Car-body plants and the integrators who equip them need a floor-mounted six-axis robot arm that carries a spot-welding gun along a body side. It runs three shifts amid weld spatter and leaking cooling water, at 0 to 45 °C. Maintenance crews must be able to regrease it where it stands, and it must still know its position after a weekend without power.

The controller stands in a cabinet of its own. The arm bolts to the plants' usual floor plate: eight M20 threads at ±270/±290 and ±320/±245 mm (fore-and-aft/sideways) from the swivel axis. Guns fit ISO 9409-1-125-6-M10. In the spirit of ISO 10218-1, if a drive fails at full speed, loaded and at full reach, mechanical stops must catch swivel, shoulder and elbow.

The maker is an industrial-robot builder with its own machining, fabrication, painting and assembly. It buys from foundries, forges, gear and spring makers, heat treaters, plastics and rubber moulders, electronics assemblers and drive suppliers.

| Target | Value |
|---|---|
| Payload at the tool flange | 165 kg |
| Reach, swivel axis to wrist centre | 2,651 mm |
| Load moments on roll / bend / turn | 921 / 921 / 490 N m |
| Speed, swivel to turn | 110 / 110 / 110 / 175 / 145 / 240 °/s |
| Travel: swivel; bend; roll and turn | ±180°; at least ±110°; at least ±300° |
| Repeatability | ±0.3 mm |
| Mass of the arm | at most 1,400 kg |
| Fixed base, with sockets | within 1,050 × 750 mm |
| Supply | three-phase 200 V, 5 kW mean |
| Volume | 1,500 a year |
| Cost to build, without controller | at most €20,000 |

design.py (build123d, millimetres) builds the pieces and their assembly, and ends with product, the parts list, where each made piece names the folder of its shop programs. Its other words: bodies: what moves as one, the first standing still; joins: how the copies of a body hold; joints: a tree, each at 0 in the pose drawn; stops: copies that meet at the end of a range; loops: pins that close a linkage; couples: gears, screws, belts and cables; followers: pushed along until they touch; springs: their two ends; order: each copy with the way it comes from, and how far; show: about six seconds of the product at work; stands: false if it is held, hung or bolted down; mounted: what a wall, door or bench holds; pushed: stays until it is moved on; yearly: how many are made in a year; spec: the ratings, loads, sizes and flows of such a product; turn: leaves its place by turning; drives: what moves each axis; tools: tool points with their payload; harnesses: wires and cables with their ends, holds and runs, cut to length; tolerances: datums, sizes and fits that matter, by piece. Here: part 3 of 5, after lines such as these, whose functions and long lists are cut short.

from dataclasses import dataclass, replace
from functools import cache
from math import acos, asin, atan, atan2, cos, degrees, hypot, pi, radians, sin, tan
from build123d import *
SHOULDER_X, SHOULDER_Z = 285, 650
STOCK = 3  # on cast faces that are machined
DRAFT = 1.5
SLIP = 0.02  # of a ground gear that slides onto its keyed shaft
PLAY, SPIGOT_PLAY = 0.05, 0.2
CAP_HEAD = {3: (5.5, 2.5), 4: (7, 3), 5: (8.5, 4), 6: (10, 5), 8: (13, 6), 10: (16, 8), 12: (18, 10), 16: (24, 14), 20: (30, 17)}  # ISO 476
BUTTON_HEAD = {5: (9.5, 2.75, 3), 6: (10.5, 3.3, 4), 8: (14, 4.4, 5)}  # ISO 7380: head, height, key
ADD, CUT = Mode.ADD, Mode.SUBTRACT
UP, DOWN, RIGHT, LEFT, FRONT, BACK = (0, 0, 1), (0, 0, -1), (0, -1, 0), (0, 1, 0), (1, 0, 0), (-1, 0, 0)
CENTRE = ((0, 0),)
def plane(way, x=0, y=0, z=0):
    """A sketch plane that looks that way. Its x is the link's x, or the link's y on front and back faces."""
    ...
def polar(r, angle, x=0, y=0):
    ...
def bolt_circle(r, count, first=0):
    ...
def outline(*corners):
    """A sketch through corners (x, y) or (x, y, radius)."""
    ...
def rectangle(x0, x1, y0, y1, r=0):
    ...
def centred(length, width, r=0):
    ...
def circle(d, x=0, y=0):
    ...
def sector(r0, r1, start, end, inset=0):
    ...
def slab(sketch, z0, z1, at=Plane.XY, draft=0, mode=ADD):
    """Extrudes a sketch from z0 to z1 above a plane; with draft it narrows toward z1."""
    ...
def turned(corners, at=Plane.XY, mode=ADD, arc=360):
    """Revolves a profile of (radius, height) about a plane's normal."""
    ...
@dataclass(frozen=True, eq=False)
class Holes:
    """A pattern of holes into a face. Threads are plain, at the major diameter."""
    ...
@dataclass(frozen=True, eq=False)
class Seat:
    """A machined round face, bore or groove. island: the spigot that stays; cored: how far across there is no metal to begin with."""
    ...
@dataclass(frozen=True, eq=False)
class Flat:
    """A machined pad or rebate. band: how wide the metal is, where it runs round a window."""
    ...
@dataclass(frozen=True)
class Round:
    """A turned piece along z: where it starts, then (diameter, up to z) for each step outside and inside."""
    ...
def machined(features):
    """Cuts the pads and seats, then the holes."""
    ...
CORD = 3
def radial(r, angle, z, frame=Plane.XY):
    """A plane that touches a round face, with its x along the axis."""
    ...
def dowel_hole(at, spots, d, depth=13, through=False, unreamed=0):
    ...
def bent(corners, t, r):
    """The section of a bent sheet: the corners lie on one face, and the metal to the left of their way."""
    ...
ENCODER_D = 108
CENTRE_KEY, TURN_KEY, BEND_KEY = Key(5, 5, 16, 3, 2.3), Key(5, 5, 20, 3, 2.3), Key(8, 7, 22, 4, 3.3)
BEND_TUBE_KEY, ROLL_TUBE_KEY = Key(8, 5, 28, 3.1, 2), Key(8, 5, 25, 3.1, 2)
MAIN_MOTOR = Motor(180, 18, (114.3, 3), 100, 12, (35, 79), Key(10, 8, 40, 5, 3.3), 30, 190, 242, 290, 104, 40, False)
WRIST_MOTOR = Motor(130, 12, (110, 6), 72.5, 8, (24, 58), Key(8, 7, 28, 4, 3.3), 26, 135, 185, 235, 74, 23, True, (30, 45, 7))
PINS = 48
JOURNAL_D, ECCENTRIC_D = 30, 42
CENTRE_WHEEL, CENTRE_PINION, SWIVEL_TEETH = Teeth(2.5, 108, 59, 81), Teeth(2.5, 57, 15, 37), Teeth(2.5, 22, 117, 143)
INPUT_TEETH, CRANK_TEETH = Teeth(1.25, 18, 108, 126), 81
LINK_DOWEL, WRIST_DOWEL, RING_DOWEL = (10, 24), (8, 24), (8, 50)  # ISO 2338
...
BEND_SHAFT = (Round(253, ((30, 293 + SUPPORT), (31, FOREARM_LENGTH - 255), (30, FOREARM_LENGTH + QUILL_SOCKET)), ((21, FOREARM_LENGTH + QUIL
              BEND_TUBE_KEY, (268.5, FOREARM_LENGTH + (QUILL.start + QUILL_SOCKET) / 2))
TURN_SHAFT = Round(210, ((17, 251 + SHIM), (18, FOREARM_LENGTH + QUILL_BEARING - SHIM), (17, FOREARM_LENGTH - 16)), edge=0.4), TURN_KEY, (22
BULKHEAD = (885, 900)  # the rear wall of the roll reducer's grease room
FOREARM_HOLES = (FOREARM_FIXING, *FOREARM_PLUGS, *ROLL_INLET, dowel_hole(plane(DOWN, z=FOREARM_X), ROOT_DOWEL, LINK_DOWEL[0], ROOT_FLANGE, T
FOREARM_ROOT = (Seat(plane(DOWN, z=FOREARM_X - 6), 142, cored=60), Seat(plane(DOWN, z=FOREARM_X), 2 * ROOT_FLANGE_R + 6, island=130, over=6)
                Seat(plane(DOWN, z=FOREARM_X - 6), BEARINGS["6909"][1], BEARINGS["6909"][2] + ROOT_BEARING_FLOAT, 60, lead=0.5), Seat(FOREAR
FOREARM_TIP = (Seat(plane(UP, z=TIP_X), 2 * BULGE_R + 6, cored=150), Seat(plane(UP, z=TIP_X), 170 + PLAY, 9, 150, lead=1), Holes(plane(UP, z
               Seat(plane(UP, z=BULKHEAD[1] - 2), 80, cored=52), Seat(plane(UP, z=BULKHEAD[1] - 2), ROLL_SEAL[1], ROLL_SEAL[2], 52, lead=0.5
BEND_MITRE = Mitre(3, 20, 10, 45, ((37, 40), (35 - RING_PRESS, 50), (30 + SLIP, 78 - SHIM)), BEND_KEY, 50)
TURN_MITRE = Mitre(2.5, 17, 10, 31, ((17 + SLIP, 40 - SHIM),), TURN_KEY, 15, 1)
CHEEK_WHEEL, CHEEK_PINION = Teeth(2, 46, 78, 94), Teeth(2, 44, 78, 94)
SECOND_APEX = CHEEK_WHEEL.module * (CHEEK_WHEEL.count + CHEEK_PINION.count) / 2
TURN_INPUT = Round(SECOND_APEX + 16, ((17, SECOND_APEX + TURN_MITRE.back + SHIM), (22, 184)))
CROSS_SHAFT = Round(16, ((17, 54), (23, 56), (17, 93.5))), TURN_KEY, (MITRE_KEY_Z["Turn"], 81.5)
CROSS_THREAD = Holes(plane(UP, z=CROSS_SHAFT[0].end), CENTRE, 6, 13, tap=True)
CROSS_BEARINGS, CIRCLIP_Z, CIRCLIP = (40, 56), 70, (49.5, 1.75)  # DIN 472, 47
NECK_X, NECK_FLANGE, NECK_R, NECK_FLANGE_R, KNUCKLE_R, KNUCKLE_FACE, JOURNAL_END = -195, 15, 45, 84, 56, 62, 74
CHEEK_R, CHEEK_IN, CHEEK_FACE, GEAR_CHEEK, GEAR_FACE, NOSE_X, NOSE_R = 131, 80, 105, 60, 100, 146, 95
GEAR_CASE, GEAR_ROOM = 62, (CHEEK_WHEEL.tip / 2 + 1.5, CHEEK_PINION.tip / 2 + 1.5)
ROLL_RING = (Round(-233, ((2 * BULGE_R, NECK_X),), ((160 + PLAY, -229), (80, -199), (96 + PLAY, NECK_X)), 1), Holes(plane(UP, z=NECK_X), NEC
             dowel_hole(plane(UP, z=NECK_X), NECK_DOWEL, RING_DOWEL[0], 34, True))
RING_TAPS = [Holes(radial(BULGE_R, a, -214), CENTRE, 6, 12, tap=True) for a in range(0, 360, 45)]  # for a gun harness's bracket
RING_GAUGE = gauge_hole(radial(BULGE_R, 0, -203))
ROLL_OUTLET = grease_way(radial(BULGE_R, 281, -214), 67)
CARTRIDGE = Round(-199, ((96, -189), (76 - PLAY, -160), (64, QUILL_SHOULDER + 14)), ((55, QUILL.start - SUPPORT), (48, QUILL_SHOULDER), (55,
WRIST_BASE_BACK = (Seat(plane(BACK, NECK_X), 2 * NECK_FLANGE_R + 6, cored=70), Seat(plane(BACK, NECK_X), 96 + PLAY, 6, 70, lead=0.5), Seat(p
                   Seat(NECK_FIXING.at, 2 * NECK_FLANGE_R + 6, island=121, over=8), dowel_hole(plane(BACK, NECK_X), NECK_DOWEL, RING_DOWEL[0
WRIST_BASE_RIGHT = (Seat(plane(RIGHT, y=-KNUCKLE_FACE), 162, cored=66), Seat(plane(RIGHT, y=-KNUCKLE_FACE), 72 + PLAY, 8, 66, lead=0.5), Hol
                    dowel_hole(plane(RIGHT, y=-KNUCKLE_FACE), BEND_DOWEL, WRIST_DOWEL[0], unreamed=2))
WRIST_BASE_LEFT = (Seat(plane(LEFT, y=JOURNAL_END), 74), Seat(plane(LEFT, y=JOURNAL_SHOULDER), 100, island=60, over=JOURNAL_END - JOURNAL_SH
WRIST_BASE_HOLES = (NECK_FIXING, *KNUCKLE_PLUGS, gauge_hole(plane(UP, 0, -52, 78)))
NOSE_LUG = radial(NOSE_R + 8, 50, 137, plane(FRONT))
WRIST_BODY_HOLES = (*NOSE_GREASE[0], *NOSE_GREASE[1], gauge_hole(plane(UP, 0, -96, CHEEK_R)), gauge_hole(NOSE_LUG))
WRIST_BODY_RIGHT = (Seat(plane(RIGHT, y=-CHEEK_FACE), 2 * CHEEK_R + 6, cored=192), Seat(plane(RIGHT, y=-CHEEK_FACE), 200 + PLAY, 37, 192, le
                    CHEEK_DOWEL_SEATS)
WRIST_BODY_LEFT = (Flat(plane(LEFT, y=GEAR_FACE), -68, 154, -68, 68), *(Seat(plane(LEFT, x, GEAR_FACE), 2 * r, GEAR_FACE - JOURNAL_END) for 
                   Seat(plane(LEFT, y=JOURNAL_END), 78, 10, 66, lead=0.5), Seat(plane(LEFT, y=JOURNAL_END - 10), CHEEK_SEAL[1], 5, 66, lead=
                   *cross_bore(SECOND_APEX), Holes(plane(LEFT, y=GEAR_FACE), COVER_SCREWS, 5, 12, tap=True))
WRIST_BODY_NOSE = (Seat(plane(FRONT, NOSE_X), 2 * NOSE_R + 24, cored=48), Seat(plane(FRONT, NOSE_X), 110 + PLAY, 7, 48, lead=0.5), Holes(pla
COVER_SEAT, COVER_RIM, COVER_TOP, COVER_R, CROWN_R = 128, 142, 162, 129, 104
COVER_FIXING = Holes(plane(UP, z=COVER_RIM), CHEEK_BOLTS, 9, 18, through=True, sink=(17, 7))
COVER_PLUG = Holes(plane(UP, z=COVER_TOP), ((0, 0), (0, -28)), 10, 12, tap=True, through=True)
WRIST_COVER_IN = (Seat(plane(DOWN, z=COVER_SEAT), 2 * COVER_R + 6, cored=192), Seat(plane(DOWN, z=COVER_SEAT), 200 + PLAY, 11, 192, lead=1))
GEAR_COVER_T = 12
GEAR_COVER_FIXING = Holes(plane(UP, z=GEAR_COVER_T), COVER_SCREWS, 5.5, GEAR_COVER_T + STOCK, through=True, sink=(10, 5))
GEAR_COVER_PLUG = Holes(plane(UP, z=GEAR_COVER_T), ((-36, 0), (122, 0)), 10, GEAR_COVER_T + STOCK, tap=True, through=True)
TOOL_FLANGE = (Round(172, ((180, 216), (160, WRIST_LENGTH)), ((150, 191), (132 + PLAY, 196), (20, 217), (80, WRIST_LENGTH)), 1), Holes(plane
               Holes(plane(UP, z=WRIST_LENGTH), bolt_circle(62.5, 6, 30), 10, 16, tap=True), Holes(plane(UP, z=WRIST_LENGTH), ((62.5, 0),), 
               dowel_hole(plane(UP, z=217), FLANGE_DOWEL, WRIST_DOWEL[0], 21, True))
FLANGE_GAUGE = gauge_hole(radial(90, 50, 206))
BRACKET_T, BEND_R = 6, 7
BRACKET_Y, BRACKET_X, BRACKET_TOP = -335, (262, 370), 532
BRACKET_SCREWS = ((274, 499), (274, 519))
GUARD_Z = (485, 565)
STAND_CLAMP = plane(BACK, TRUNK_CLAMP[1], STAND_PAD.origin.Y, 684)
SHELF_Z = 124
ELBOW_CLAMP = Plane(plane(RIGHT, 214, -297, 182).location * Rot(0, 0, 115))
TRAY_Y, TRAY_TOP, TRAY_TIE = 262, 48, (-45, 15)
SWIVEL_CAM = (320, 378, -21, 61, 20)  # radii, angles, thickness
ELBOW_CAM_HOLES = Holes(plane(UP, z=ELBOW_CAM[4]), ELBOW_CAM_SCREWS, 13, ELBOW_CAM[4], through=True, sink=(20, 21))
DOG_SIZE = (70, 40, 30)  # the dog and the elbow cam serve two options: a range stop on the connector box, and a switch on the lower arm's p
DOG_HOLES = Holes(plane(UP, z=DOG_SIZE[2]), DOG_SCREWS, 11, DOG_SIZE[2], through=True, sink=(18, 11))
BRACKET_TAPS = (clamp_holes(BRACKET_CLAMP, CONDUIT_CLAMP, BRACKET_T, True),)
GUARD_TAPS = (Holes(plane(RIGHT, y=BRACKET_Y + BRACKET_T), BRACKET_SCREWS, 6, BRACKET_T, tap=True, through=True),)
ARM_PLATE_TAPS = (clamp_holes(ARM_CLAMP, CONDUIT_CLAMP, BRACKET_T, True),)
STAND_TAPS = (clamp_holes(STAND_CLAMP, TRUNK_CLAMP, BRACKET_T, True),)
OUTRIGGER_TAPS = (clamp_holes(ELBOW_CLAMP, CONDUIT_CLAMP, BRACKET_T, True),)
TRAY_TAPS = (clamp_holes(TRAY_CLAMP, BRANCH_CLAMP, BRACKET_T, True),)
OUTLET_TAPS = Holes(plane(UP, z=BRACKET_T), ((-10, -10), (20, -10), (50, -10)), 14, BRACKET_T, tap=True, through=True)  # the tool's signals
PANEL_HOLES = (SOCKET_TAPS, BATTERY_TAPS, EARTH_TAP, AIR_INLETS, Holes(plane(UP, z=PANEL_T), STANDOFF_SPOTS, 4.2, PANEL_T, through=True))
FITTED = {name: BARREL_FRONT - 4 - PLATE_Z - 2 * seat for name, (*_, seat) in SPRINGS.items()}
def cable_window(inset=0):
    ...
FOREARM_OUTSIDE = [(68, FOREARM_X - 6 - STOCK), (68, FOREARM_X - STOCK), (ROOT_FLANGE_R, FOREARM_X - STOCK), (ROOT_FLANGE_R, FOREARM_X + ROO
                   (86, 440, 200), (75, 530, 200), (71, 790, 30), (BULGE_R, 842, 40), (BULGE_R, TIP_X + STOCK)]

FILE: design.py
FOREARM_INSIDE = [(30, FOREARM_X - 6 - STOCK), (30, 348), (74, 348, 8), (74, 440, 200), (63, 530, 200), (59, 794, 40), (94, 846, 28), (94, BULKHEAD[0], 6),
                  (27, BULKHEAD[0]), (27, BULKHEAD[1]), (76, BULKHEAD[1], 4), (76, TIP_X + STOCK)]


@cache
def forearm_casting():
    with BuildPart() as part:
        turned(FOREARM_OUTSIDE + FOREARM_INSIDE[::-1])
    return part.part


@cache
def make_forearm():
    with BuildPart() as part:
        add(forearm_casting())
        machined((*FOREARM_ROOT, *FOREARM_TIP, *FOREARM_HOLES))
    return part.part


@cache
def wrist_base_skin():
    with BuildPart() as part:
        flange = NECK_X + NECK_FLANGE
        turned([(0, NECK_X - STOCK), (NECK_FLANGE_R, NECK_X - STOCK), (NECK_FLANGE_R, flange + 1.5, 3), (54, flange + 5, 5), (NECK_R, -158, 20), (NECK_R, -20), (0, -20)], plane(FRONT))
        turned([(0, -KNUCKLE_FACE - STOCK), (78, -KNUCKLE_FACE - STOCK), (78, -38, 4), (KNUCKLE_R, -32, 5), (KNUCKLE_R, 51, 8), (33, 56), (33, JOURNAL_END + STOCK), (0, JOURNAL_END + STOCK)], plane(LEFT))
    return part.part


@cache
def wrist_base_room():
    with BuildPart() as part:
        slab(circle(70), NECK_X - STOCK, -12, plane(FRONT))
        turned([(0, -KNUCKLE_FACE - STOCK), (34, -KNUCKLE_FACE - STOCK), (34, -48), (42, -40, 6), (42, 34, 8), (19, 34), (19, JOURNAL_END + STOCK), (0, JOURNAL_END + STOCK)], plane(LEFT))
    return part.part


@cache
def make_wrist_base():
    with BuildPart() as part:
        add(wrist_base_skin())
        add(wrist_base_room(), mode=CUT)
        machined((*WRIST_BASE_BACK, *WRIST_BASE_RIGHT, *WRIST_BASE_LEFT, *WRIST_BASE_HOLES))
    return part.part


def gear_case(wider=0):
    r, end = GEAR_CASE + wider, NOSE_X - 1 + wider
    return outline((-r, -r, r), (end, -r, r - 12), (end, r, r - 12), (-r, r, r))

@cache
def wrist_body_casting():
    with BuildPart() as part:
        turned([(0, SECOND_APEX + 4), (49, SECOND_APEX + 4), (NOSE_R, 126, 5), (NOSE_R, NOSE_X + STOCK), (0, NOSE_X + STOCK)], plane(FRONT))
        slab(centred(14, 20, 4), -12, 0, NOSE_LUG)
        # Right cheek, flowing into the nose
        turned([(0, CHEEK_IN), (CHEEK_R, CHEEK_IN, 8), (CHEEK_R, CHEEK_FACE + STOCK), (0, CHEEK_FACE + STOCK)], plane(RIGHT))
        slab(outline((52, -118), (NOSE_X - 2, -76, 16), (NOSE_X - 2, 76, 16), (52, 118)), CHEEK_IN + 1, CHEEK_FACE - 2, plane(RIGHT))
        loft([plane(RIGHT, y=-40).location * rectangle(122, NOSE_X - 2, -78, 78, 8), plane(RIGHT, y=-CHEEK_IN - 2).location * rectangle(106, NOSE_X - 2, -76, 76, 8)], ruled=True)
        for side in (1, -1):  # ribs from the cheek's edges to the nose
            edge = Plane((52, 0, 118 * side), x_dir=(NOSE_X - 54, 0, -42 * side), z_dir=(42 * side, 0, NOSE_X - 54))
            slab(outline((8, -CHEEK_IN - 3), (84, -CHEEK_IN - 3), (84, -42), (76, -42)), -side, -11 * side, edge)
        slab(circle(194), CHEEK_IN - 1, CHEEK_FACE + STOCK, plane(RIGHT), mode=CUT)
        # Left cheek with its gear room, and the housing of the second mitre pair
        slab(gear_case(), GEAR_CHEEK, GEAR_FACE + STOCK, plane(LEFT))
        slab(rectangle(SECOND_APEX + 4, NOSE_X - 2, -34, 34, 8), 20, GEAR_CHEEK + 2, plane(LEFT))
        turned([(0, -30), (24, -30, 12), (24, 0, 20), (30, 22, 20), (30, GEAR_CHEEK + 2), (0, GEAR_CHEEK + 2)], plane(LEFT, SECOND_APEX))  # waisted for the neck at full bend
        turned([(0, 55), (33, 55), (33, JOURNAL_END + STOCK), (GEAR_ROOM[0] - STOCK, JOURNAL_END + STOCK, 4), (GEAR_ROOM[0] - STOCK, 110), (0, 110)], plane(LEFT), CUT)
        slab(circle(2 * (GEAR_ROOM[1] - STOCK), SECOND_APEX), JOURNAL_END + STOCK, 110, plane(LEFT), mode=CUT)
        turned([(0, SECOND_APEX + 9), (19, SECOND_APEX + 9), (25, SECOND_APEX + 15), (25, NOSE_X + STOCK), (0, NOSE_X + STOCK)], plane(FRONT), CUT)
        turned([(0, -22), (18, -22, 8), (18, 0), (23.5, 18), (23.5, 30, 3), (0, 30)], plane(LEFT, SECOND_APEX), CUT)
    return part.part


@cache
def make_wrist_body():
    with BuildPart() as part:
        add(wrist_body_casting())
        machined((*WRIST_BODY_RIGHT, *WRIST_BODY_LEFT, *WRIST_BODY_NOSE, *WRIST_BODY_HOLES))
    return part.part


@cache
def wrist_cover_casting():
    with BuildPart() as part:
        turned([(0, COVER_TOP), (CROWN_R - 1, COVER_TOP, 6), (CROWN_R + 2, COVER_RIM, 4), (COVER_R - 0.5, COVER_RIM, 4), (COVER_R, COVER_SEAT - STOCK), (97, COVER_SEAT - STOCK), (95, COVER_TOP - 10, 6), (0, COVER_TOP - 10)])
    return part.part


@cache
def make_wrist_cover():
    with BuildPart() as part:
        add(wrist_cover_casting())
        machined((*WRIST_COVER_IN, COVER_FIXING, COVER_PLUG))
    return part.part


@cache
def gear_cover_casting():
    with BuildPart() as part:
        slab(gear_case(2), -STOCK, GEAR_COVER_T, draft=3)
        fillet(part.edges().group_by(Axis.Z)[-1], 1.5)
    return part.part


@cache
def make_gear_cover():
    with BuildPart() as part:
        add(gear_cover_casting())
        machined((GEAR_COVER_FACE, GEAR_COVER_FIXING, GEAR_COVER_PLUG))
    return part.part


GEAR_COVER_FACE = Flat(plane(DOWN), -70, 156, -70, 70)


# ================================================================ turned pieces and gears
def lathe_piece(shape, *features):
    """A revolved profile with its holes."""
    with BuildPart() as part:
        turned(shape.profile)
        machined(features)
    return part.part


def keyed_gear(shape, teeth, key, bore, z0, z1, *holes):
    with BuildPart() as part:
        turned(shape.profile)
        key.way(bore, z0, z1)
        teeth.cut()
        machined(holes)
    return part.part


def keyed_shaft(shape, key, places, *holes):
    with BuildPart() as part:
        turned(shape.profile)
        for z in places:
            key.seat(shape.outside[0][0], z)
        machined(holes)
    return part.part


def motor_pinion(shape, teeth, motor):
    """Its keyway runs out into the relief in the bore."""
    return keyed_gear(shape, teeth, motor.key, motor.shaft[0], shape.start, shape.inside[0][1])


def wrist_pinion(teeth):
    neck = ((PINION_HUB + 7, PINION_BOSS + 3), (42, teeth.z0)) if teeth.z0 > PINION_BOSS + 3 else ((PINION_HUB + 7, teeth.z0),)
    return Round(8, ((PINION_HUB, PINION_BOSS), *neck, (teeth.tip, teeth.z1)), ((24, 42), (32, 47), (24, 58), (9, teeth.z1 - 9), (14, teeth.z1)))


def cheek_gear(teeth):
    return Round(CIRCLIP_Z + SHIM, ((36, teeth.z0), (teeth.tip, teeth.z1)), ((17 + SLIP, teeth.z1),))


def set_screw_hole(shape):
    """In the hub, opposite the keyway."""
    (front, z1), (rear, z0) = shape.outside[-1], shape.outside[-2]
    hub, z1 = (front, z1) if front < rear else (rear, shape.start)
    return Holes(radial(hub / 2, 180, (z0 + z1) / 2), CENTRE, SET_SCREW[0], SET_SCREW[1] + 1, tap=True, through=True)


def shaft_gear(shape, teeth, key, *holes):
    return keyed_gear(shape, teeth, key, round(shape.inside[-1][0]), shape.start, shape.end, *holes)


def mitre_gear(gear):
    (flank, root), rim = gear.gap, gear.rim
    other = [(-x, y) for x, y in flank]
    gap = Face(Wire([Edge.make_three_point_arc(*flank), Edge.make_three_point_arc(flank[2], root, other[2]), Edge.make_three_point_arc(*other[::-1]), Edge.make_line(other[0], flank[0])]))
    along = Vector(1, 0, 1).normalized()
    space = Solid.make_loft([(Plane(along * gear.cone * s, x_dir=RIGHT, z_dir=along).location * gap.transform_geometry(Matrix([[s, 0, 0, 0], [0, s, 0, 0], [0, 0, s, 0]]))).outer_wire() for s in (0.6, 1.1)], ruled=True)
    with BuildPart() as part:
        turned(rim + gear.hole.side(False)[::-1])
        with PolarLocations(0, gear.count, 180 / gear.count):
            add(space, mode=CUT)
        gear.key.way(round(gear.bores[-1][0]), gear.keyway, gear.back)
    return part.part


@cache
def make_cable_tube():
    return lathe_piece(*CABLE_TUBE)


def liner_profile():
    """The outside and the inside, from the lower lip to the collar that hangs on the tube's mouth."""
    collar, top = TUBE_SEAL[0] / 2 - 0.5, CABLE_TUBE[0].inside[0][0] / 2 - 0.3
    lip = top - LINER_LENGTH * tan(radians(1))
    return [(lip, -LINER_LENGTH, 1), (top, 0), (collar, 0), (collar, LINER_T)], [(lip - LINER_T, -LINER_LENGTH, 1.5), (top - LINER_T, LINER_T, 3)]


@cache
def make_tube_liner():
    outside, inside = liner_profile()
    with BuildPart() as part:
        turned(outside + inside[::-1])
        collar = outside[-1][0]
        slab(rectangle(collar - GATE_FLAT, collar + 1, -collar, collar), 0, LINER_T, mode=CUT)
    return part.part


def boot_profile(t):
    """The boot's inside (t = 0) or its outside, from the skirt to the lip; z = 0 is the tube's mouth."""
    skirt, lip = BOOT_BORE / 2 + t, BOOT_LIP / 2 + t
    return [(skirt, -BOOT_SKIRT), (skirt, LINER_T + t, 0.5 + t), (37 + 0.7 * t, LINER_T + t, 4 - t), (lip, BOOT_HEIGHT - 6, 8 - t), (lip, BOOT_HEIGHT)]


@cache
def make_tube_boot():
    with BuildPart() as part:
        turned(boot_profile(0) + boot_profile(BOOT_T)[::-1])
    return part.part


@cache
def make_centre_gear():
    with BuildPart() as part:
        turned(CENTRE_GEAR.profile)
        CENTRE_PINION.cut()
        CENTRE_KEY.seat(round(WHEEL_SEAT), WHEEL_KEY)
    return part.part


@cache
def make_centre_wheel():
    return shaft_gear(WHEEL_RIM, CENTRE_WHEEL, CENTRE_KEY)


@cache
def make_swivel_pinion():
    return motor_pinion(SWIVEL_PINION, SWIVEL_TEETH, MAIN_MOTOR)


@cache
def make_input_gear():
    return motor_pinion(INPUT_GEAR, INPUT_TEETH, MAIN_MOTOR)


@cache
def make_roll_pinion():
    return motor_pinion(wrist_pinion(ROLL_PINION_TEETH), ROLL_PINION_TEETH, WRIST_MOTOR)


@cache
def make_bend_pinion():
    return motor_pinion(wrist_pinion(BEND_PINION_TEETH), BEND_PINION_TEETH, WRIST_MOTOR)


@cache
def make_turn_pinion():
    return motor_pinion(wrist_pinion(TURN_PINION_TEETH), TURN_PINION_TEETH, WRIST_MOTOR)


@cache
def make_roll_gear():
    return shaft_gear(ROLL_GEAR, ROLL_TEETH, ROLL_TUBE_KEY, set_screw_hole(ROLL_GEAR))


@cache
def make_bend_gear():
    return shaft_gear(BEND_GEAR, BEND_TEETH, BEND_TUBE_KEY, set_screw_hole(BEND_GEAR))


@cache
def make_turn_gear():
    return shaft_gear(TURN_GEAR, TURN_TEETH, TURN_KEY, set_screw_hole(TURN_GEAR))


@cache
def make_cheek_wheel():
    return shaft_gear(cheek_gear(CHEEK_WHEEL), CHEEK_WHEEL, TURN_KEY)


@cache
def make_cheek_pinion():
    return shaft_gear(cheek_gear(CHEEK_PINION), CHEEK_PINION, TURN_KEY)


@cache
def make_bend_mitre():
    return mitre_gear(BEND_MITRE)


@cache
def make_turn_mitre():
    return mitre_gear(TURN_MITRE)


@cache
def make_roll_shaft():
    return keyed_shaft(*ROLL_SHAFT)


@cache
def make_bend_shaft():
    return keyed_shaft(*BEND_SHAFT)


@cache
def make_bend_quill():
    with BuildPart() as part:
        turned(QUILL.profile)
        BEND_TUBE_KEY.way(round(QUILL.inside[0][0]), QUILL.start, QUILL_SOCKET)
        BEND_KEY.seat(QUILL.outside[-1][0], -MITRE_KEY_Z["Bend"])
    return part.part


@cache
def make_turn_shaft():
    return keyed_shaft(*TURN_SHAFT)


@cache
def make_cross_shaft():
    return keyed_shaft(*CROSS_SHAFT, CROSS_THREAD)


@cache
def make_cartridge():
    return lathe_piece(CARTRIDGE)


@cache
def make_roll_ring():
    return lathe_piece(*ROLL_RING, *RING_TAPS, RING_GAUGE, *ROLL_OUTLET)


@cache
def make_tool_flange():
    return lathe_piece(*TOOL_FLANGE, FLANGE_GAUGE)


@cache
def make_balancer_head():
    return lathe_piece(*BALANCER_HEAD)


@cache
def make_guide_bush():
    return lathe_piece(*GUIDE_BUSH)


@cache
def make_spring_plate():
    return lathe_piece(SPRING_PLATE)


@cache
def make_trunnion_bush():
    return lathe_piece(TRUNNION_BUSH)


@cache
def make_crank_pin():
    return lathe_piece(*CRANK_PIN)


@cache
def make_crank_cap():
    return lathe_piece(CRANK_CAP)


@cache
def make_stop_pin():
    with BuildPart() as part:
        for across, along, height in (STOP_FOOT, STOP_BLOCK):
            slab(centred(across, along), 0, height)
        slab(circle(STOP_PIN[0]), 0, STOP_PIN[1])
    return part.part


@cache
def make_stop_buffer():
    return lathe_piece(STOP_BUFFER, BUFFER_THREAD)


@cache
def make_stop_guide():
    rear, front, half, height = STOP_GUIDE
    with BuildPart() as part:
        slab(rectangle(rear, front, -half, half), 0, height)
        for width, length, depth in STOP_SLOTS:
            slab(centred(width, length, SLOT_CORNER), 0, depth, mode=CUT)
        machined([STOP_FIXING, STOP_DOWEL_HOLES, *BUFFER_FIXING])
    return part.part


# ================================================================ balancer
BARREL_INSIDE = [(35, BARREL_BACK - STOCK), (35, BARREL_BACK + 14), (BARREL_R - BARREL_WALL, BARREL_BACK + 14, 30), (BARREL_R - BARREL_WALL, 200, 20), (109, 218), (109, BARREL_FRONT + STOCK)]


@cache
def barrel_skin():
    with BuildPart() as part:
        turned([(0, BARREL_BACK - STOCK), (66, BARREL_BACK - STOCK), (68, BARREL_BACK + 1), (BARREL_R, BARREL_BACK + 3, 42), (BARREL_R, BARREL_FRONT + STOCK), (0, BARREL_FRONT + STOCK)])
        for way in (RIGHT, LEFT):
            turned([(0, 110), (54, 110), (44, BOSS_FACE + STOCK - 1), (0, BOSS_FACE + STOCK)], plane(way))
    return part.part


@cache
def make_balancer_barrel():
    with BuildPart() as part:
        add(barrel_skin())
        turned([(0, BARREL_INSIDE[0][1]), *BARREL_INSIDE, (0, BARREL_INSIDE[-1][1])], mode=CUT)
        machined((*BARREL_MOUTH, *BARREL_TAIL, *BARREL_SIDES[0], *BARREL_SIDES[1]))
    return part.part


@cache
def make_balancer_rod():
    with BuildPart() as part:
        slab(circle(ROD_D), 0, ROD_LENGTH)
        slab(circle(ROD_D - 2 * ROD_WALL), 0, ROD_LENGTH, mode=CUT)
    return part.part


EYE_BORE = Seat(plane(UP, z=EYE_WIDTH / 2), BEARINGS["NA6909"][1], EYE_WIDTH + 1, 61, lead=1)
EYE_SIDES = [Flat(plane(way, z=way[2] * EYE_WIDTH / 2), -EYE_NECK - 8, EYE_R + 8, -EYE_R - 4, EYE_R + 4) for way in (DOWN, UP)]
EYE_END = Flat(plane(BACK, -EYE_NECK), -36, 36, -36, 36), Seat(plane(BACK, -EYE_NECK), ROD_D + PLAY, EYE_SOCKET, lead=0.5), EYE_THREAD
EYE_OUTLINE = ((-EYE_NECK - STOCK, -26, 3), (-20, -EYE_R, 40), (EYE_R, -EYE_R, EYE_R), (EYE_R, EYE_R, EYE_R), (-20, EYE_R, 40), (-EYE_NECK - STOCK, 26, 3))


@cache
def eye_casting():
    with BuildPart() as part:
        half = EYE_WIDTH / 2 + STOCK
        slab(outline(*EYE_OUTLINE), half, -half, draft=1)
        slab(circle(EYE_BORE.cored + 2), -half, half, draft=DRAFT, mode=CUT)
    return part.part


@cache
def make_rod_eye():
    with BuildPart() as part:
        add(eye_casting())
        machined((*EYE_SIDES, *EYE_END, EYE_BORE, EYE_NIPPLE))
    return part.part


@cache
def make_trunnion_pin():
    with BuildPart() as part:
        turned(TRUNNION_PIN[0].profile)
        machined([TRUNNION_PIN[1], *TRUNNION_GREASE])
        slab(rectangle(*KEEPER_NOTCH), EAR_OUT, TRUNNION_PIN[0].end, mode=CUT)
    return part.part


def coil(name):
    """The room that a spring's coils take."""
    outside, wire, *_ = SPRINGS[name]
    with BuildPart() as part:
        slab(circle(outside), 0, FITTED[name])
        slab(circle(outside - 2 * wire), 0, FITTED[name], mode=CUT)
    return part.part


@cache
def make_outer_spring():
    return coil("Outer")


@cache
def make_inner_spring():
    return coil("Inner")


# ================================================================ sheet metal
def cut_holes(spots, d, at=Plane.XY, depth=25):
    """Laser-cut holes through the sheet at a plane."""
    with Locations([at.location * Pos(x, y) for x, y in spots]):
        Cylinder(d / 2, 2 * depth, mode=CUT)


def dome_profile(t):
    """The dome's inside (t = 0) or its outside, from the crown to the rim."""
    top, wall = DOME_HEIGHT - DOME_T + t, DOME_R - DOME_T + t
    return [(0, top), (wall - 3, top, DOME_CROWN + t), (wall, t, 5 - t), (DOME_RIM, t)]


DOME_HOLES = Holes(plane(UP, z=DOME_T), DOME_SCREWS, 5.5, DOME_T, through=True)


@cache
def make_shoulder_dome():
    with BuildPart() as part:
        turned(dome_profile(0) + dome_profile(DOME_T)[::-1])
        slab(rectangle(-DOME_RIM - 1, -DOME_SLOT[0], -DOME_RIM, DOME_RIM), 0, DOME_SLOT[1], mode=CUT)
        machined([DOME_HOLES])
    return part.part


@cache
def make_elbow_cover():
    with BuildPart() as part:
        slab(circle(ELBOW_COVER[0]), 0, ELBOW_COVER[1])
        cut_holes(CENTRE, 9)
    return part.part


@cache
def make_balancer_lid():
    with BuildPart() as part:
        slab(circle(128), 0, LID_T)
        cut_holes(LID_SCREWS, 6.6)
        cut_holes([(24, 0)], 6)  # vent
    return part.part


@cache
def make_keeper_plate():
    length, width, t = KEEPER_SIZE
    with BuildPart() as part:
        slab(rectangle(-length / 2, length / 2, -width / 2, width / 2, width / 2), 0, t)
        cut_holes(KEEPER_SCREWS, 9)
    return part.part


@cache
def make_swivel_cam():
    with BuildPart() as part:
        slab(sector(*SWIVEL_CAM[:4]), 0, SWIVEL_CAM[4])
        machined([CAM_HOLES])
    return part.part


@cache
def make_stop_dog():
    length, height, t = DOG_SIZE
    with BuildPart() as part:
        slab(rectangle(-length / 2, length / 2, -height / 2, height / 2), 0, t)
        machined([DOG_HOLES])
    return part.part


CAM_HOLES = Holes(plane(UP, z=SWIVEL_CAM[4]), CAM_SCREWS, 9, SWIVEL_CAM[4], through=True)


@cache
def make_shoulder_buffer():
    return lathe_piece(SHOULDER_BUFFER, BUFFER_HOLE)


@cache
def make_elbow_buffer():
    return lathe_piece(ELBOW_BUFFER, BUFFER_HOLE)


@cache
def make_elbow_cam():
    with BuildPart() as part:
        slab(sector(*ELBOW_CAM[:4]), 0, ELBOW_CAM[4])
        machined([ELBOW_CAM_HOLES])
    return part.part


@cache
def make_connector_plate():
    with BuildPart() as part:
        slab(rectangle(-139, 139, -137, 141, 10), 0, PANEL_T)
        for x, y in SOCKET_SPOTS:
            slab(rectangle(x - 18, x + 18, y - 56, y + 56, 2), 0, PANEL_T, mode=CUT)
        cut_holes(PANEL_SCREWS, 6.6)
        machined(PANEL_HOLES)
    return part.part


@cache
def make_cable_guard():
    ear, end = EAR_FACE.origin.Y - BRACKET_T, BRACKET_Y + BRACKET_T
    with BuildPart() as part:
        slab(bent([(-115, ear), (104, ear), (236, end), (288, end)], BRACKET_T, BEND_R), *GUARD_Z)
        cut_holes(GUARD_SCREWS, 9, EAR_FACE)
        machined(GUARD_TAPS)
    return part.part


@cache
def make_conduit_bracket():
    (x0, x1), y, t = BRACKET_X, BRACKET_Y, BRACKET_T
    toes = [tuple(NOTCH.from_local_coords(p))[:2] for p in ((272, 42), (272, -42))]
    with BuildPart() as part:
        slab(bent([(y, BRACKET_TOP), (y, SILL_Z), (y + 30, SILL_Z)], t, BEND_R), x0, x1 - 16, plane(FRONT))
        slab(bent([(x1 - 16, y), (x1, y), (x1, y + 72)], t, BEND_R), SILL_Z + 16, 500)
        slab(outline((x0, y + 30), (x1 - 16, y + 30), (*toes[0], 6), (*toes[1], 6), (205, y + 30)), SILL_Z, SILL_Z + t)
        cut_holes(SILL_SCREWS, 9, NOTCH)
        cut_holes(BRACKET_SCREWS, 6.6, plane(RIGHT, y=y))
        machined(BRACKET_TAPS)
    return part.part


@cache
def make_clamp_stand():
    (x0, y, z0), (x1, _, z1), web = STAND_PAD.origin, STAND_CLAMP.offset(-BRACKET_T).origin, SHOULDER_Z + 8
    with BuildPart() as part:
        slab(bent([(x0, z0 - 14), (x0, web), (x1, web), (x1, z1 + 16)], BRACKET_T, BEND_R), -y - 35, 35 - y, plane(RIGHT))
        cut_holes(STAND_SCREWS, 9, STAND_PAD)
        machined(STAND_TAPS)
    return part.part


@cache
def make_outlet_plate():
    with BuildPart() as part:
        slab(centred(*OUTLET_SIZE, 8), 0, BRACKET_T)
        cut_holes(OUTLET_SCREWS, 6.6)
        machined([OUTLET_TAPS])
    return part.part


@cache
def make_harness_tray():
    with BuildPart() as part:
        slab(centred(*HARNESS_TRAY_SIZE[:2], 30), 0, HARNESS_TRAY_SIZE[2])
        cut_holes(HARNESS_TRAY_TAPS.spots, 6.6)
    return part.part


@cache
def make_tower_lid():
    with BuildPart() as part:
        slab(centred(*TOWER_LID_SIZE[:2], 8), 0, TOWER_LID_SIZE[2])
        cut_holes(TOWER_LID_SCREWS, 5.5)
    return part.part


def gasket_outline(rebate, inset):
    x0, x1, y0, y1, r = rebate.x0 + inset, rebate.x1 - inset, rebate.y0 + inset, rebate.y1 - inset, 10
    return (x0, y0, r), (x1, y0, r), (x1, y1, r), (x0, y1, r)


GASKET_EDGES = (0.3, 6.8)  # outer and inner, from the rebate's wall

def gasket(rebate):
    with BuildPart() as part:
        for inset, mode in zip(GASKET_EDGES, (ADD, CUT)):
            slab(outline(*gasket_outline(rebate, inset)), 0, GASKET_T, mode=mode)
    return part.part


@cache
def make_plate_gasket():
    return gasket(PANEL_REBATE)


@cache
def make_lid_gasket():
    return gasket(LID_REBATE)


@cache
def make_rating_plate():
    with BuildPart() as part:
        slab(centred(*RATING_SIZE[:2], 3), 0, RATING_SIZE[2])
    return part.part


@cache
def make_arm_plate():
    with BuildPart() as part:
        slab(outline((-46, 104, 4), (46, 104, 4), (46, -42, 4), (18, -42, 6), (18, -72, 6), (54, -72, 8), (54, -122, 8), (-46, -108, 4), (-46, 0, 4), (-102, 0, 4), (-102, 44, 4), (-46, 44, 4)), 0, BRACKET_T)
        cut_holes(ARM_PAD_SCREWS, 9)
        machined(ARM_PLATE_TAPS)
    return part.part


@cache
def make_outrigger():
    with BuildPart() as part:
        slab(bent([(ELBOW_CLAMP.origin.Y, 228), (ELBOW_CLAMP.origin.Y, SHELF_Z - 12), (HOUSING_RIGHT, SHELF_Z - 12), (HOUSING_RIGHT, 226)], BRACKET_T, BEND_R), 192, 328, plane(FRONT))
        slab(outline((236, -310), (236, -270), (330, -176), (330, -310)), 100, 240, mode=CUT)
        slab(cable_window(TRIM_LIP), 0, BRACKET_T, HOUSING_SIDE, mode=CUT)
        cut_holes(OUTRIGGER_SCREWS, 9, HOUSING_SIDE)
        machined(OUTRIGGER_TAPS)
    return part.part


@cache
def make_motor_tray():
    floor, back = HOUSING_SOLE - BRACKET_T, TRAY_Y + BRACKET_T
    with BuildPart() as part:
        slab(bent([(-20, floor), (back, floor), (back, TRAY_TOP)], BRACKET_T, BEND_R), -160, 140, plane(FRONT))
        slab(outline((141, 125), (10, 235), (10, 280), (141, 280)), floor, -70, mode=CUT)
        slab(outline((10, -70), (90, -18, 6), (90, TRAY_TOP), (141, TRAY_TOP), (141, -70)), -back, -TRAY_Y, plane(RIGHT), mode=CUT)
        cut_holes([(TRAY_TIE[0], TRAY_TIE[1] + z) for z in (-9, 9)], 7, plane(RIGHT, y=TRAY_Y))  # for a cable tie
        cut_holes(TRAY_SCREWS, 9, plane(UP, z=floor))
        machined(TRAY_TAPS)
    return part.part


@cache
def make_battery_board():
    with BuildPart() as part:
        slab(rectangle(-BOARD_SIZE[0] / 2, BOARD_SIZE[0] / 2, -BOARD_SIZE[1] / 2, BOARD_SIZE[1] / 2), 0, BOARD_T)
        cut_holes(BOARD_HOLES, 3.2)
    return part.part


# ================================================================ bought: motors
def motor_body(motor, half):
    """A square section with its corners cut away for the screws."""
    nick = half - motor.bolt_r / 2 ** 0.5 + motor.bolt
    corner = [(half, half - nick - 8, 4), (half - nick, half - nick, 14), (half - nick - 8, half, 4)]
    return outline(*[(x * c - y * s, x * s + y * c, r) for c, s in ((1, 0), (0, 1), (-1, 0), (0, -1)) for x, y, r in corner])


def motor_socket(motor, power):
    at, d = motor.socket(power), motor.socket_d if power else 17
    if motor.angled:
        slab(circle(d + 6), -30, 13, plane(FRONT, *at.offset(-26).origin))
        slab(circle(d), -26, 0, at)
    else:
        slab(rectangle(-d / 2 - 4, d / 2 + 4, -d / 2 - 4, d / 2 + 4, 4), -30, -19, at)
        slab(circle(d), -19, 0, at)


def motor_bearings(motor):
    """Bore, outside and width of the two bearings, and where they start."""
    return (5 * round(motor.shaft[0] / 5) + 5, motor.shaft[0] + 38, 16), (-22, 6 - motor.stator_end)


def shaft_thread(motor):
    return Holes(plane(UP, z=motor.shaft[1]), CENTRE, 8, 22, tap=True)


@cache
def make_motor_stator(motor):
    half, (ring, starts) = motor.square / 2, motor_bearings(motor)
    with BuildPart() as part:
        slab(rectangle(-half, half, -half, half, 12), -motor.flange, 0)
        slab(circle(motor.spigot[0]), 0, motor.spigot[1])
        slab(motor_body(motor, half), -motor.flange, -motor.flange - 14)
        slab(motor_body(motor, half - 2), -motor.flange, -motor.stator_end)
        slab(motor_body(motor, half), 62 - motor.stator_end, -motor.stator_end)
        motor_socket(motor, True)
        cut_holes(motor.bolts, motor.bolt * 1.125)
        slab(circle(ring[0] + 8), -motor.stator_end, motor.spigot[1], mode=CUT)
        slab(circle(ring[1]), starts[1], starts[0] + ring[2], mode=CUT)
        if motor.seal:
            slab(circle(motor.seal[1]), starts[0], motor.spigot[1], mode=CUT)
        slab(circle(motor.rotor_d + 2), starts[1] + ring[2], starts[0], mode=CUT)
    return part.part


@cache
def make_motor_rotor(motor):
    ring, starts = motor_bearings(motor)
    disc = -(motor.stator_end + motor.brake_end) / 2
    shape = Round(-motor.brake_end - 20, ((12, -motor.brake_end), (ring[0], disc - 4), (motor.rotor_d, disc + 4), (ring[0], starts[1] + ring[2]), (ring[0] + 6, starts[1] + 26),
                                          (motor.rotor_d, starts[0] - 10), (ring[0] + 6, starts[0]), (ring[0], 0), motor.shaft))
    with BuildPart() as part:
        turned(shape.profile)
        motor.key.seat(motor.shaft[0], motor.key_z)
        machined([shaft_thread(motor)])
    return part.part


@cache
def make_motor_bearing(motor):
    bore, outside, width = motor_bearings(motor)[0]
    return lathe_piece(Round(0, ((outside - PLAY, width),), ((bore + PLAY, width),)))


@cache
def make_motor_brake(motor):
    disc = -(motor.stator_end + motor.brake_end) / 2
    with BuildPart() as part:
        slab(motor_body(motor, motor.square / 2 - 3), -motor.stator_end, -motor.brake_end)
        chamfer(part.edges().group_by(Axis.Z)[0], 2)
        slab(circle(motor.shaft[0] + 7), -motor.stator_end, -motor.brake_end, mode=CUT)
        slab(circle(motor.rotor_d + 4), disc - 4.2, disc + 4.2, mode=CUT)
    return part.part


@cache
def make_motor_encoder(motor):
    with BuildPart() as part:
        turned([(7, -motor.brake_end), (ENCODER_D / 2, -motor.brake_end), (ENCODER_D / 2, -motor.encoder_end, 6), (0, -motor.encoder_end), (0, -motor.brake_end - 22), (7, -motor.brake_end - 22)])
        motor_socket(motor, False)
    return part.part


# ================================================================ bought: reducers
def discs_end(rv):
    return rv.plate + 2 * rv.disc


@cache
def make_reducer_case(rv):
    wide = 2 * rv.ring + 16
    with BuildPart() as part:
        turned(Round(0, rv.case, ((wide, rv.plate), (2 * rv.ring, discs_end(rv)), (wide, discs_end(rv) + rv.plate), (rv.output_d + 0.2, rv.case[-1][1]))).profile)
        with Locations((0, 0, rv.plate + rv.disc)), PolarLocations(rv.ring, PINS):
            Cylinder(rv.pin / 2, 2 * rv.disc - 2)
        machined([rv.case_holes])
    return part.part


@cache
def make_reducer_bearing(rv):
    return lathe_piece(Round(0, ((2 * rv.ring + 16, rv.plate),), ((2 * rv.ring - 12 + 0.1, rv.plate),), 1))


@cache
def make_reducer_carrier(rv):
    inner = 2 * rv.ring - 12
    with BuildPart() as part:
        turned(Round(0, ((inner, discs_end(rv) + rv.plate + 0.1), (rv.output_d, rv.length)), rv.bore).profile)
        slab(circle(inner + 2), rv.plate, discs_end(rv), mode=CUT)
        with Locations((0, 0, rv.plate + rv.disc)), PolarLocations(rv.post[0], 3, 60):
            Cylinder(rv.post[1] / 2, 2 * rv.disc)
        for spot in bolt_circle(rv.crank_r, 3):
            slab(circle(JOURNAL_D + 0.1, *spot), 0, rv.length, mode=CUT)
            if rv.gear.z0 > 0:
                slab(circle(rv.gear.tip + 3, *spot), rv.gear.z0 - 2, rv.length, mode=CUT)
        machined([rv.output_holes, dowel_hole(rv.output_holes.at, rv.dowel, LINK_DOWEL[0])])
    return part.part


@cache
def make_reducer_crank(rv):
    with BuildPart() as part:
        slab(circle(rv.gear.tip), rv.gear.z0, rv.gear.z1)
        slab(circle(JOURNAL_D), min(rv.gear.z0 - 2, 2), max(rv.gear.z1 + 1, discs_end(rv) + rv.plate))
        for k, side in enumerate((1, -1)):
            slab(circle(ECCENTRIC_D, side * rv.throw), rv.plate + k * rv.disc + 0.1, rv.plate + (k + 1) * rv.disc - 0.1)
        rv.gear.cut()
    return part.part


@cache
def make_reducer_disc(rv, side):
    """A cycloidal disc about its own centre, for the eccentric on that side."""
    lobes = []
    for k in range(6 * (PINS - 1)):
        t = 60 * k / (PINS - 1)
        pin = Vector(*polar(rv.ring, t)) - Vector(*polar(side * rv.throw, PINS * t))
        normal = (Vector(*polar(rv.ring, t)) - Vector(*polar(side * rv.throw * PINS, PINS * t))).normalized()
        lobes.append(pin - normal * (rv.pin / 2 + 0.25))
    with BuildPart() as part:
        slab(Face(Wire([Edge.make_spline(lobes, periodic=True)])), 0.1, rv.disc - 0.1)
        cut_holes(bolt_circle(rv.crank_r, 3), ECCENTRIC_D + 0.1, depth=rv.disc)
        cut_holes(bolt_circle(rv.post[0], 3, 60), rv.post[1] + 2 * rv.throw + 2, depth=rv.disc)
        cut_holes(CENTRE, rv.bore[0][0] + 2 * rv.throw, depth=rv.disc)
    return part.part


@cache
def make_wrist_reducer_part(sizes):
    return lathe_piece(*sizes)


@cache
def make_roll_input():
    with BuildPart() as part:
        turned(ROLL_INPUT.profile)
        ROLL_TUBE_KEY.way(ROLL_INPUT.inside[0][0], ROLL_INPUT.start, ROLL_INPUT.inside[0][1])
    return part.part


BEND_INPUT_KEY, TURN_INPUT_KEY = MITRE_KEY_Z["Bend"], SECOND_APEX + MITRE_KEY_Z["Turn"]


@cache
def make_bend_input():
    with BuildPart() as part:
        turned(BEND_INPUT.profile)
        slab(circle(ECCENTRIC_D, BEND_THROW), *BEND_DISC)
        BEND_KEY.seat(BEND_INPUT.outside[0][0], BEND_INPUT_KEY)
    return part.part


@cache
def make_bend_reducer_carrier():
    z0, z1 = BEND_DISC[0] - 0.1, BEND_DISC[1] + 0.1
    with BuildPart() as part:
        turned(BEND_CARRIER[0].profile)
        slab(circle(170), z0, z1, mode=CUT)
        for spot in BEND_BOLTS:
            slab(circle(BEND_POST, *spot), z0, z1)
        machined(BEND_CARRIER[1:])
    return part.part


@cache
def make_bend_main_bearing():
    bore, outside, width = BEND_BEARING
    return lathe_piece(Round(0, ((outside, width),), ((bore + 0.1, width),), 1))


@cache
def make_bend_reducer_disc():
    with BuildPart() as part:
        slab(circle(160 - 2 * BEND_THROW), *BEND_DISC)
        cut_holes(BEND_BOLTS, BEND_POST + 2 * BEND_THROW + 0.4, depth=BEND_DISC[1])
        cut_holes(CENTRE, ECCENTRIC_D + 0.1, depth=BEND_DISC[1])
    return part.part


@cache
def make_turn_input():
    return keyed_shaft(TURN_INPUT, TURN_KEY, [TURN_INPUT_KEY])


# ================================================================ bought: standard parts
def hexagon(across):
    return outline(*bolt_circle(across / 3 ** 0.5, 6))


@cache
def make_cap_screw(d, length):
    (head, key), r = CAP_HEAD[d], d / 2
    with BuildPart() as part:
        turned([(0, -length), (r - 0.5, -length), (r, 0.5 - length), (r, 0), (head / 2, 0), (head / 2, 0.9 * d), (head / 2 - 0.1 * d, d), (0, d)])
        slab(hexagon(key), 0.45 * d, d, mode=CUT)
    return part.part


@cache
def make_button_screw(d, length):
    (head, height, key), r = BUTTON_HEAD[d], d / 2
    with BuildPart() as part:
        turned([(0, -length), (r - 0.5, -length), (r, 0.5 - length), (r, 0), (head / 2, 0), (head / 2, 0.2 * height), (0.36 * head, 0.8 * height), (0.6 * key, height), (0, height)])
        slab(hexagon(key), 0.4 * height, height, mode=CUT)
    return part.part


@cache
def make_set_screw(d, length):
    with BuildPart() as part:
        turned([(0, -length), (0.4 * d, -length), (d / 2, 0.1 * d - length), (d / 2, 0), (0, 0)])
        slab(hexagon(d / 2), -0.4 * d, 0, mode=CUT)
    return part.part


NIPPLE_THREAD = 5.5


@cache
def make_grease_nipple():
    with BuildPart() as part:
        turned([(1, -NIPPLE_THREAD), (3, -NIPPLE_THREAD), (3, 3), (2.2, 4), (2.2, 6), (3.25, 7.5), (2, 10), (1, 10)])
        slab(hexagon(7), 0, 3)
    return part.part


@cache
def make_dowel(d, length):
    with BuildPart() as part:
        slab(circle(d), 0, length)
        chamfer(part.edges().filter_by(GeomType.CIRCLE), d / 10)
    return part.part


@cache
def make_diamond_pin(d, length):
    """A round shank, and a head that is relieved along x."""
    r = d / 2
    flank = [(DIAMOND_LAND * r, -r), (DIAMOND_WAIST * r, 0), (DIAMOND_LAND * r, r), (d, r), (d, -r)]
    with BuildPart() as part:
        turned(Round(0, ((d + DIAMOND_PRESS, length / 2), (d - DIAMOND_PLAY, length)), edge=0.8, drilled=0).profile)
        for side in (1, -1):
            slab(outline(*[(side * x, y) for x, y in flank]), length / 2, length, mode=CUT)
    return part.part


@cache
def make_tie_rod():
    return lathe_piece(Round(-TIE_ROD[1], ((TIE_ROD[0], 0),)))


@cache
def make_tie_rod_nut():
    with BuildPart() as part:
        slab(hexagon(30), 0, 18)
        cut_holes(CENTRE, TIE_ROD[0])
    return part.part


@cache
def make_key(key):
    with BuildPart() as part:
        slab(key.sketch(), 0, key.h)
    return part.part


@cache
def make_bearing_ring(number, which):
    """The inner ring, the outer ring, or the cage with its rolling elements as the ring that they sweep."""
    bore, outside, width = BEARINGS[number]
    middle, depth = (bore + outside) / 4, (outside - bore) / 2
    track = lambda play: [(middle + u * (0.3 * depth + play), width / 2 + v * (0.3 * width + play), 0.2 * depth) for u, v in ((-1, -1), (1, -1), (1, 1), (-1, 1))]
    with BuildPart() as part:
        if which == "cage":
            turned(track(0))
        else:
            r0, r1 = (bore / 2, bore / 2 + 0.3 * depth) if which == "inner" else (outside / 2 - 0.3 * depth, outside / 2)
            turned([(r0, 0), (r1, 0), (r1, width), (r0, width)])
            turned(track(0.03), mode=CUT)
    return part.part


@cache
def make_lip_seal(size):
    r0, r1, width = size[0] / 2, size[1] / 2, size[2]
    t = min(2, (r1 - r0) / 4, width / 4)
    with BuildPart() as part:
        turned([(r0 + t, 0), (r1, 0), (r1, width), (r1 - t, width), (r1 - t, t), (r0 + 2 * t, t), (r0 + 1.25 * t, width - t / 2), (r0 + t / 2, width - t / 2), (r0, width - 1.25 * t), (r0, width - 1.75 * t)])
    return part.part


@cache
def make_o_ring(d):
    with BuildPart() as part:
        Torus(d / 2, CORD / 2)
    return part.part


@cache
def make_washer(size):
    bore, outside, t = size
    return lathe_piece(Round(0, ((outside - 0.1, t),), ((bore + 0.1, t),), 0))


@cache
def make_plain_washer(d):
    bore, outside, t = PLAIN_WASHERS[d]
    return lathe_piece(Round(0, ((outside, t),), ((bore, t),), 0))


@cache
def make_hose_clamp():
    (width, t), r = HOSE_CLAMP, BOOT_BORE / 2 + BOOT_T - 0.3
    with BuildPart() as part:
        turned([(r, 0), (r + t, 0), (r + t, width), (r, width)])
        worm = plane(RIGHT, r + 5, 0, width / 2)
        slab(centred(9.5, 11, 3), -9, 9, worm)
        slab(hexagon(7), 9, 15, worm)
    return part.part


@cache
def make_wave_washer():
    """Four waves, a little higher than its room."""
    bore, outside, t, height = WAVE_WASHER
    low, high, r = 0, height + 0.25 - t, (bore + outside) / 4
    with BuildPart() as part:
        slab(bent([(-outside, high), (-0.95 * r, high), (-0.75 * r, low), (-0.65 * r, low), (-0.1 * r, high), (0.1 * r, high), (0.65 * r, low), (0.75 * r, low), (0.95 * r, high), (outside, high)], t, 5),
             -outside, outside, plane(RIGHT))
        turned([(bore / 2, -1), (outside / 2, -1), (outside / 2, height + 1), (bore / 2, height + 1)], mode=Mode.INTERSECT)
    return part.part


@cache
def make_circlip():
    with BuildPart() as part:
        slab(sector(CIRCLIP[0] / 2 - 4.4, CIRCLIP[0] / 2, 15, 345), 0, CIRCLIP[1])
    return part.part


@cache
def make_clamp_half(size):
    """Lies on z = 0 with its bed up; the cable runs along y."""
    bore, height, apart, sink = size
    with BuildPart() as part:
        slab(rectangle(-apart / 2 - 9, apart / 2 + 9, -CLAMP_WIDTH / 2, CLAMP_WIDTH / 2, 4), 0, height)
        slab(circle(bore, 0, height), -CLAMP_WIDTH, CLAMP_WIDTH, plane(RIGHT), mode=CUT)
        machined([Holes(plane(DOWN), ((-apart / 2, 0), (apart / 2, 0)), 6.6, height, through=True, sink=(11, sink))])
    return part.part


@cache
def make_edge_trim():
    with BuildPart() as part:
        slab(cable_window(TRIM_LIP), 0, BRACKET_T)
        for z in (-TRIM_T, BRACKET_T):
            slab(cable_window(0.5), z, z + TRIM_T)
        slab(cable_window(TRIM_LIP + TRIM_T), -TRIM_T, BRACKET_T + TRIM_T, mode=CUT)
    return part.part


@cache
def make_port_cap():
    with BuildPart() as part:
        turned([(0, 3), (36, 3, 2), (36, 0), (30, 0), (30, -12), (27, -12), (27, 0), (0, 0)])
    return part.part


SOCKET_FLANGE, SOCKET_DEPTH = 4, 22


@cache
def make_base_socket():
    with BuildPart() as part:
        slab(rectangle(-22, 22, -70, 70, 4), 0, SOCKET_FLANGE)
        slab(rectangle(-21.5, 21.5, -60, 60, 4), SOCKET_FLANGE, 29)
        slab(rectangle(-17, 17, -55.5, 55.5, 2), 0, 29, mode=CUT)
        cut_holes(SOCKET_SCREWS, 4.5)
        for y in (-37, 37):  # pins of the locking levers
            for side in (-1, 1):
                slab(circle(7, y, 16), side * 21, side * 28, plane(FRONT))
    return part.part


@cache
def make_socket_insert():
    with BuildPart() as part:
        slab(rectangle(-17, 17, -55.5, 55.5, 2), -SOCKET_DEPTH, 22)
        cut_holes([(x, y) for x in (-9, 0, 9) for y in range(-48, 49, 8)], 3, plane(UP, z=22), 8)
    return part.part


@cache
def make_battery():
    with BuildPart() as part:
        slab(rectangle(-30, 30, -28, 28, 4), 0, 18)
        slab(rectangle(-8, 8, -42, 42, 4), 0, 3)
        cut_holes(BATTERY_LUGS, 4.5)
    return part.part


@cache
def make_standoff():
    with BuildPart() as part:
        slab(circle(4.2), 0, STANDOFF)
        cut_holes(CENTRE, 3)
    return part.part


SWITCH_NOSE, SWITCH_TAIL, BULKHEAD_TAIL = 20, 30, 20


@cache
def make_bulkhead_fitting(nose, bore):
    """An air union or a socket, screwed into a plate up to its hexagon."""
    with BuildPart() as part:
        turned(Round(-BULKHEAD_TAIL, ((14, 0), (nose, 14))).profile)
        slab(hexagon(17), 0, 5)
        slab(circle(bore[0]), 14 - bore[1], 14, mode=CUT)
    return part.part


@cache
def make_zone_switch():
    with BuildPart() as part:
        turned(Round(-SWITCH_TAIL, ((18, SWITCH_NOSE),)).profile)
        slab(hexagon(24), 0, 4)
    return part.part


# ================================================================ the list of pieces
WHITE, DARK, BLACK, STEEL = "#f4f4f1 paint", "#26241c paint", "black paint", "steel"
IRON, ALLOY, GEAR_STEEL, SHEET = "ductile iron", "aluminium A356", "case-hardening steel 16MnCr5", "mild steel S235"
pieces = {}


def made(material, finish, *names):
    pieces.update({name: {"folder": name.lower().replace(" ", "_"), "material": material, "finish": finish} for name in names})


def bought(name, sold_as, material="steel", finish=STEEL, **more):
    pieces[name] = {"bought": sold_as, "material": material, "finish": finish, **{word: value for word, value in more.items() if value}}


made(IRON, WHITE, "Base", "Turret", "Shoulder bell", "Lower arm", "Wrist base", "Wrist body", "Balancer barrel")
made(ALLOY, WHITE, "Elbow housing", "Forearm", "Wrist cover", "Gear cover")  # the foundry heat-treats them to T6
# A gear shop hones the flanks after hardening
made(GEAR_STEEL, STEEL, "Centre gear", "Centre wheel", "Swivel pinion", "Input gear", "Roll pinion", "Bend pinion", "Turn pinion", "Roll gear", "Bend gear", "Turn gear", "Cheek wheel", "Cheek pinion")
made("alloy steel 42CrMo4", STEEL, "Roll shaft", "Bend shaft", "Bend quill", "Turn shaft", "Cross shaft", "Crank pin")
made("alloy steel 42CrMo4", "blackened steel", "Trunnion pin", "Stop pin")
made("steel C45", STEEL, "Cable tube", "Cartridge", "Spring plate", "Crank cap")
made("steel C45", "blackened steel", "Roll ring", "Tool flange", "Balancer head", "Stop dog")
made("steel C45", WHITE, "Stop guide")
made(SHEET, "zinc steel", "Stop buffer")  # annealed bar, so that it folds without cracking
made(IRON, BLACK, "Rod eye")
made("hardened shaft steel", STEEL, "Balancer rod")
made("spring steel", STEEL, "Outer spring", "Inner spring")  # 51CrV4, wound hot, the inner one left-handed, with ground ends, shot-peened and preset
made("phosphor bronze", "bronze", "Guide bush", "Trunnion bush")
made("steel DC01", "#15140f paint", "Shoulder dome")
made(SHEET, DARK, "Elbow cover", "Keeper plate", "Swivel cam", "Cable guard", "Conduit bracket", "Clamp stand", "Arm plate", "Outrigger", "Motor tray", "Tower lid", "Harness tray")
made(SHEET, WHITE, "Connector plate", "Balancer lid", "Outlet plate")
made("aluminium 5052-H32", DARK, "Rating plate")
made("foam", "black rubber", "Plate gasket", "Lid gasket")  # closed-cell EPDM
made("rubber CR", "black rubber", "Tube boot")
made("HDPE", "black plastic", "Tube liner")
made("FR4", "green plastic", "Battery board")
made(SHEET, "zinc steel", "Shoulder buffer", "Elbow buffer")  # annealed bar, as the swivel's
made("alloy steel 42CrMo4", DARK, "Elbow cam")  # plate that is sold quenched and tempered

MOTORS = {"Main": MAIN_MOTOR, "Wrist": WRIST_MOTOR}
for size, rating, grams in (("Main", "4.4 kW 28.4 N m", (12500, 6500, 400, 4400, 600)), ("Wrist", "1.8 kW 11.5 N m", (5300, 2500, 200, 1800, 500))):
    sold_as = f"AC servo motor 200 V {rating}, to 4000 rpm, with {'shaft seal, ' * bool(MOTORS[size].seal)}24 V spring brake and absolute encoder"
    bought(f"{size} motor stator", sold_as, finish=BLACK, grams=grams[0])
    bought(f"{size} motor rotor", sold_as, grams=grams[1], threads=shaft_thread(MOTORS[size]).threads())
    bought(f"{size} motor bearing", sold_as, grams=grams[2])
    bought(f"{size} motor brake", sold_as, finish=BLACK, grams=grams[3])
    bought(f"{size} motor encoder", sold_as, "aluminium", BLACK, grams=grams[4])
bought("Wrist motor seal", pieces["Wrist motor stator"]["bought"], "rubber NBR", "black rubber")

for axis, rv, sold_as, grams in (("Swivel", SWIVEL_RV, "hollow cycloidal reducer 4900 N m, size 500C", (48000, 57000, 4500, 2200, 17000)),
                                 ("Shoulder", SHOULDER_RV, "cycloidal reducer 4900 N m, size 500N, spur gears behind", (15500, 24000, 2000, 1100, 5000)),
                                 ("Elbow", ELBOW_RV, "cycloidal reducer 4900 N m, size 500N", (15500, 24000, 2000, 1100, 5000))):
    bought(f"{axis} reducer case", sold_as, finish=WHITE, grams=grams[0], threads=rv.case_holes.threads())
    bought(f"{axis} reducer carrier", sold_as, grams=grams[1], threads=rv.output_holes.threads())
    bought(f"{axis} main bearing", sold_as, grams=grams[2])
    bought(f"{axis} crank gear", sold_as, grams=grams[3])
    bought(f"{axis} rear disc", sold_as, grams=grams[4])
    bought(f"{axis} front disc", sold_as, grams=grams[4])

for axis, output, sold_as, grams in (("Roll", ROLL_OUTPUT, f"hollow cycloidal reducer 1080 N m, {WRIST_RATIO}:1", (7500, 7500, 900)),
                                     ("Bend", BEND_CARRIER, f"cycloidal reducer 1225 N m, {WRIST_RATIO}:1", (4600, 5000, 600)),
                                     ("Turn", TURN_OUTPUT, f"cycloidal reducer 600 N m, {WRIST_RATIO}:1", (3200, 4400, 200))):
    bought(f"{axis} reducer case", sold_as, finish=WHITE, grams=grams[0])
    bought(f"{axis} reducer carrier", sold_as, grams=grams[1], threads=output[1].threads())
    bought(f"{axis} reducer input", sold_as, grams=grams[2])

bought("Bend reducer disc", pieces["Bend reducer case"]["bought"], grams=2500)
bought("Bend main bearing", pieces["Bend reducer case"]["bought"], grams=600)

for name, gear in (("Bend mitre", BEND_MITRE), ("Turn mitre", TURN_MITRE)):
    bought(name, f"mitre gear, module {gear.module}, {gear.count} teeth, hardened and lapped, with finished bore and keyway")
for number, (bore, outside, width) in BEARINGS.items():
    for ring in ("inner", "outer", "cage"):
        kind = {"NA6909": "needle", "6913": "open ball"}.get(number, "sealed ball")
        bought(f"Bearing {number} {ring}", f"{kind} bearing {number}, {bore} x {outside} x {width}")
# The seals on the motors' gears run at up to 11.6 m/s; they and those on the wrist's tubes are of FKM.
for rubber, seals in (("NBR", {"Tube seal": TUBE_SEAL, "Cheek seal": CHEEK_SEAL, "Eye seal": EYE_SEAL, "Rod wiper": ROD_WIPER}),
                      ("FKM", {"Pinion seal": PINION_SEAL, "Input seal": INPUT_SEAL, "Roll seal": ROLL_SEAL, "Bore seal": BORE_SEAL, "Neck seal": NECK_SEAL})):
    for name, (bore, outside, width) in seals.items():
        bought(name, f"lip seal {bore} x {outside} x {width}, {rubber}", f"rubber {rubber}", "black rubber")
bought("Hose clamp", "worm-drive hose clamp DIN 3017, 80-100 x 9", "stainless steel 304", grams=30)
for name, size in (("Conduit clamp", CONDUIT_CLAMP), ("Trunk clamp", TRUNK_CLAMP), ("Rib clamp", RIB_CLAMP), ("Branch clamp", BRANCH_CLAMP)):
    bought(name, f"half of a DIN 3015 clamp, {size[0]} mm", "PP", "black plastic")
for name, (bore, outside, t) in WASHERS.items():
    bought(name, f"{'pack of shims' if t == SHIM else 'support washer'} after DIN 988, {bore} x {outside} x {t}")
for pin_size in (LINK_DOWEL, WRIST_DOWEL):
    bought("Diamond pin {}x{}".format(*pin_size), "locating dowel pin {} x {} with a diamond head, hardened and ground".format(*pin_size))
bought("End washer", "large washer {} x {} x {}".format(*END_WASHER))
bought("Abutment ring", "hardened shim ring {} x {} x {}".format(*ABUTMENT_RING))
bought("Wave washer", "wave spring washer for a 130 mm bearing seat", "spring steel", flexible=True)
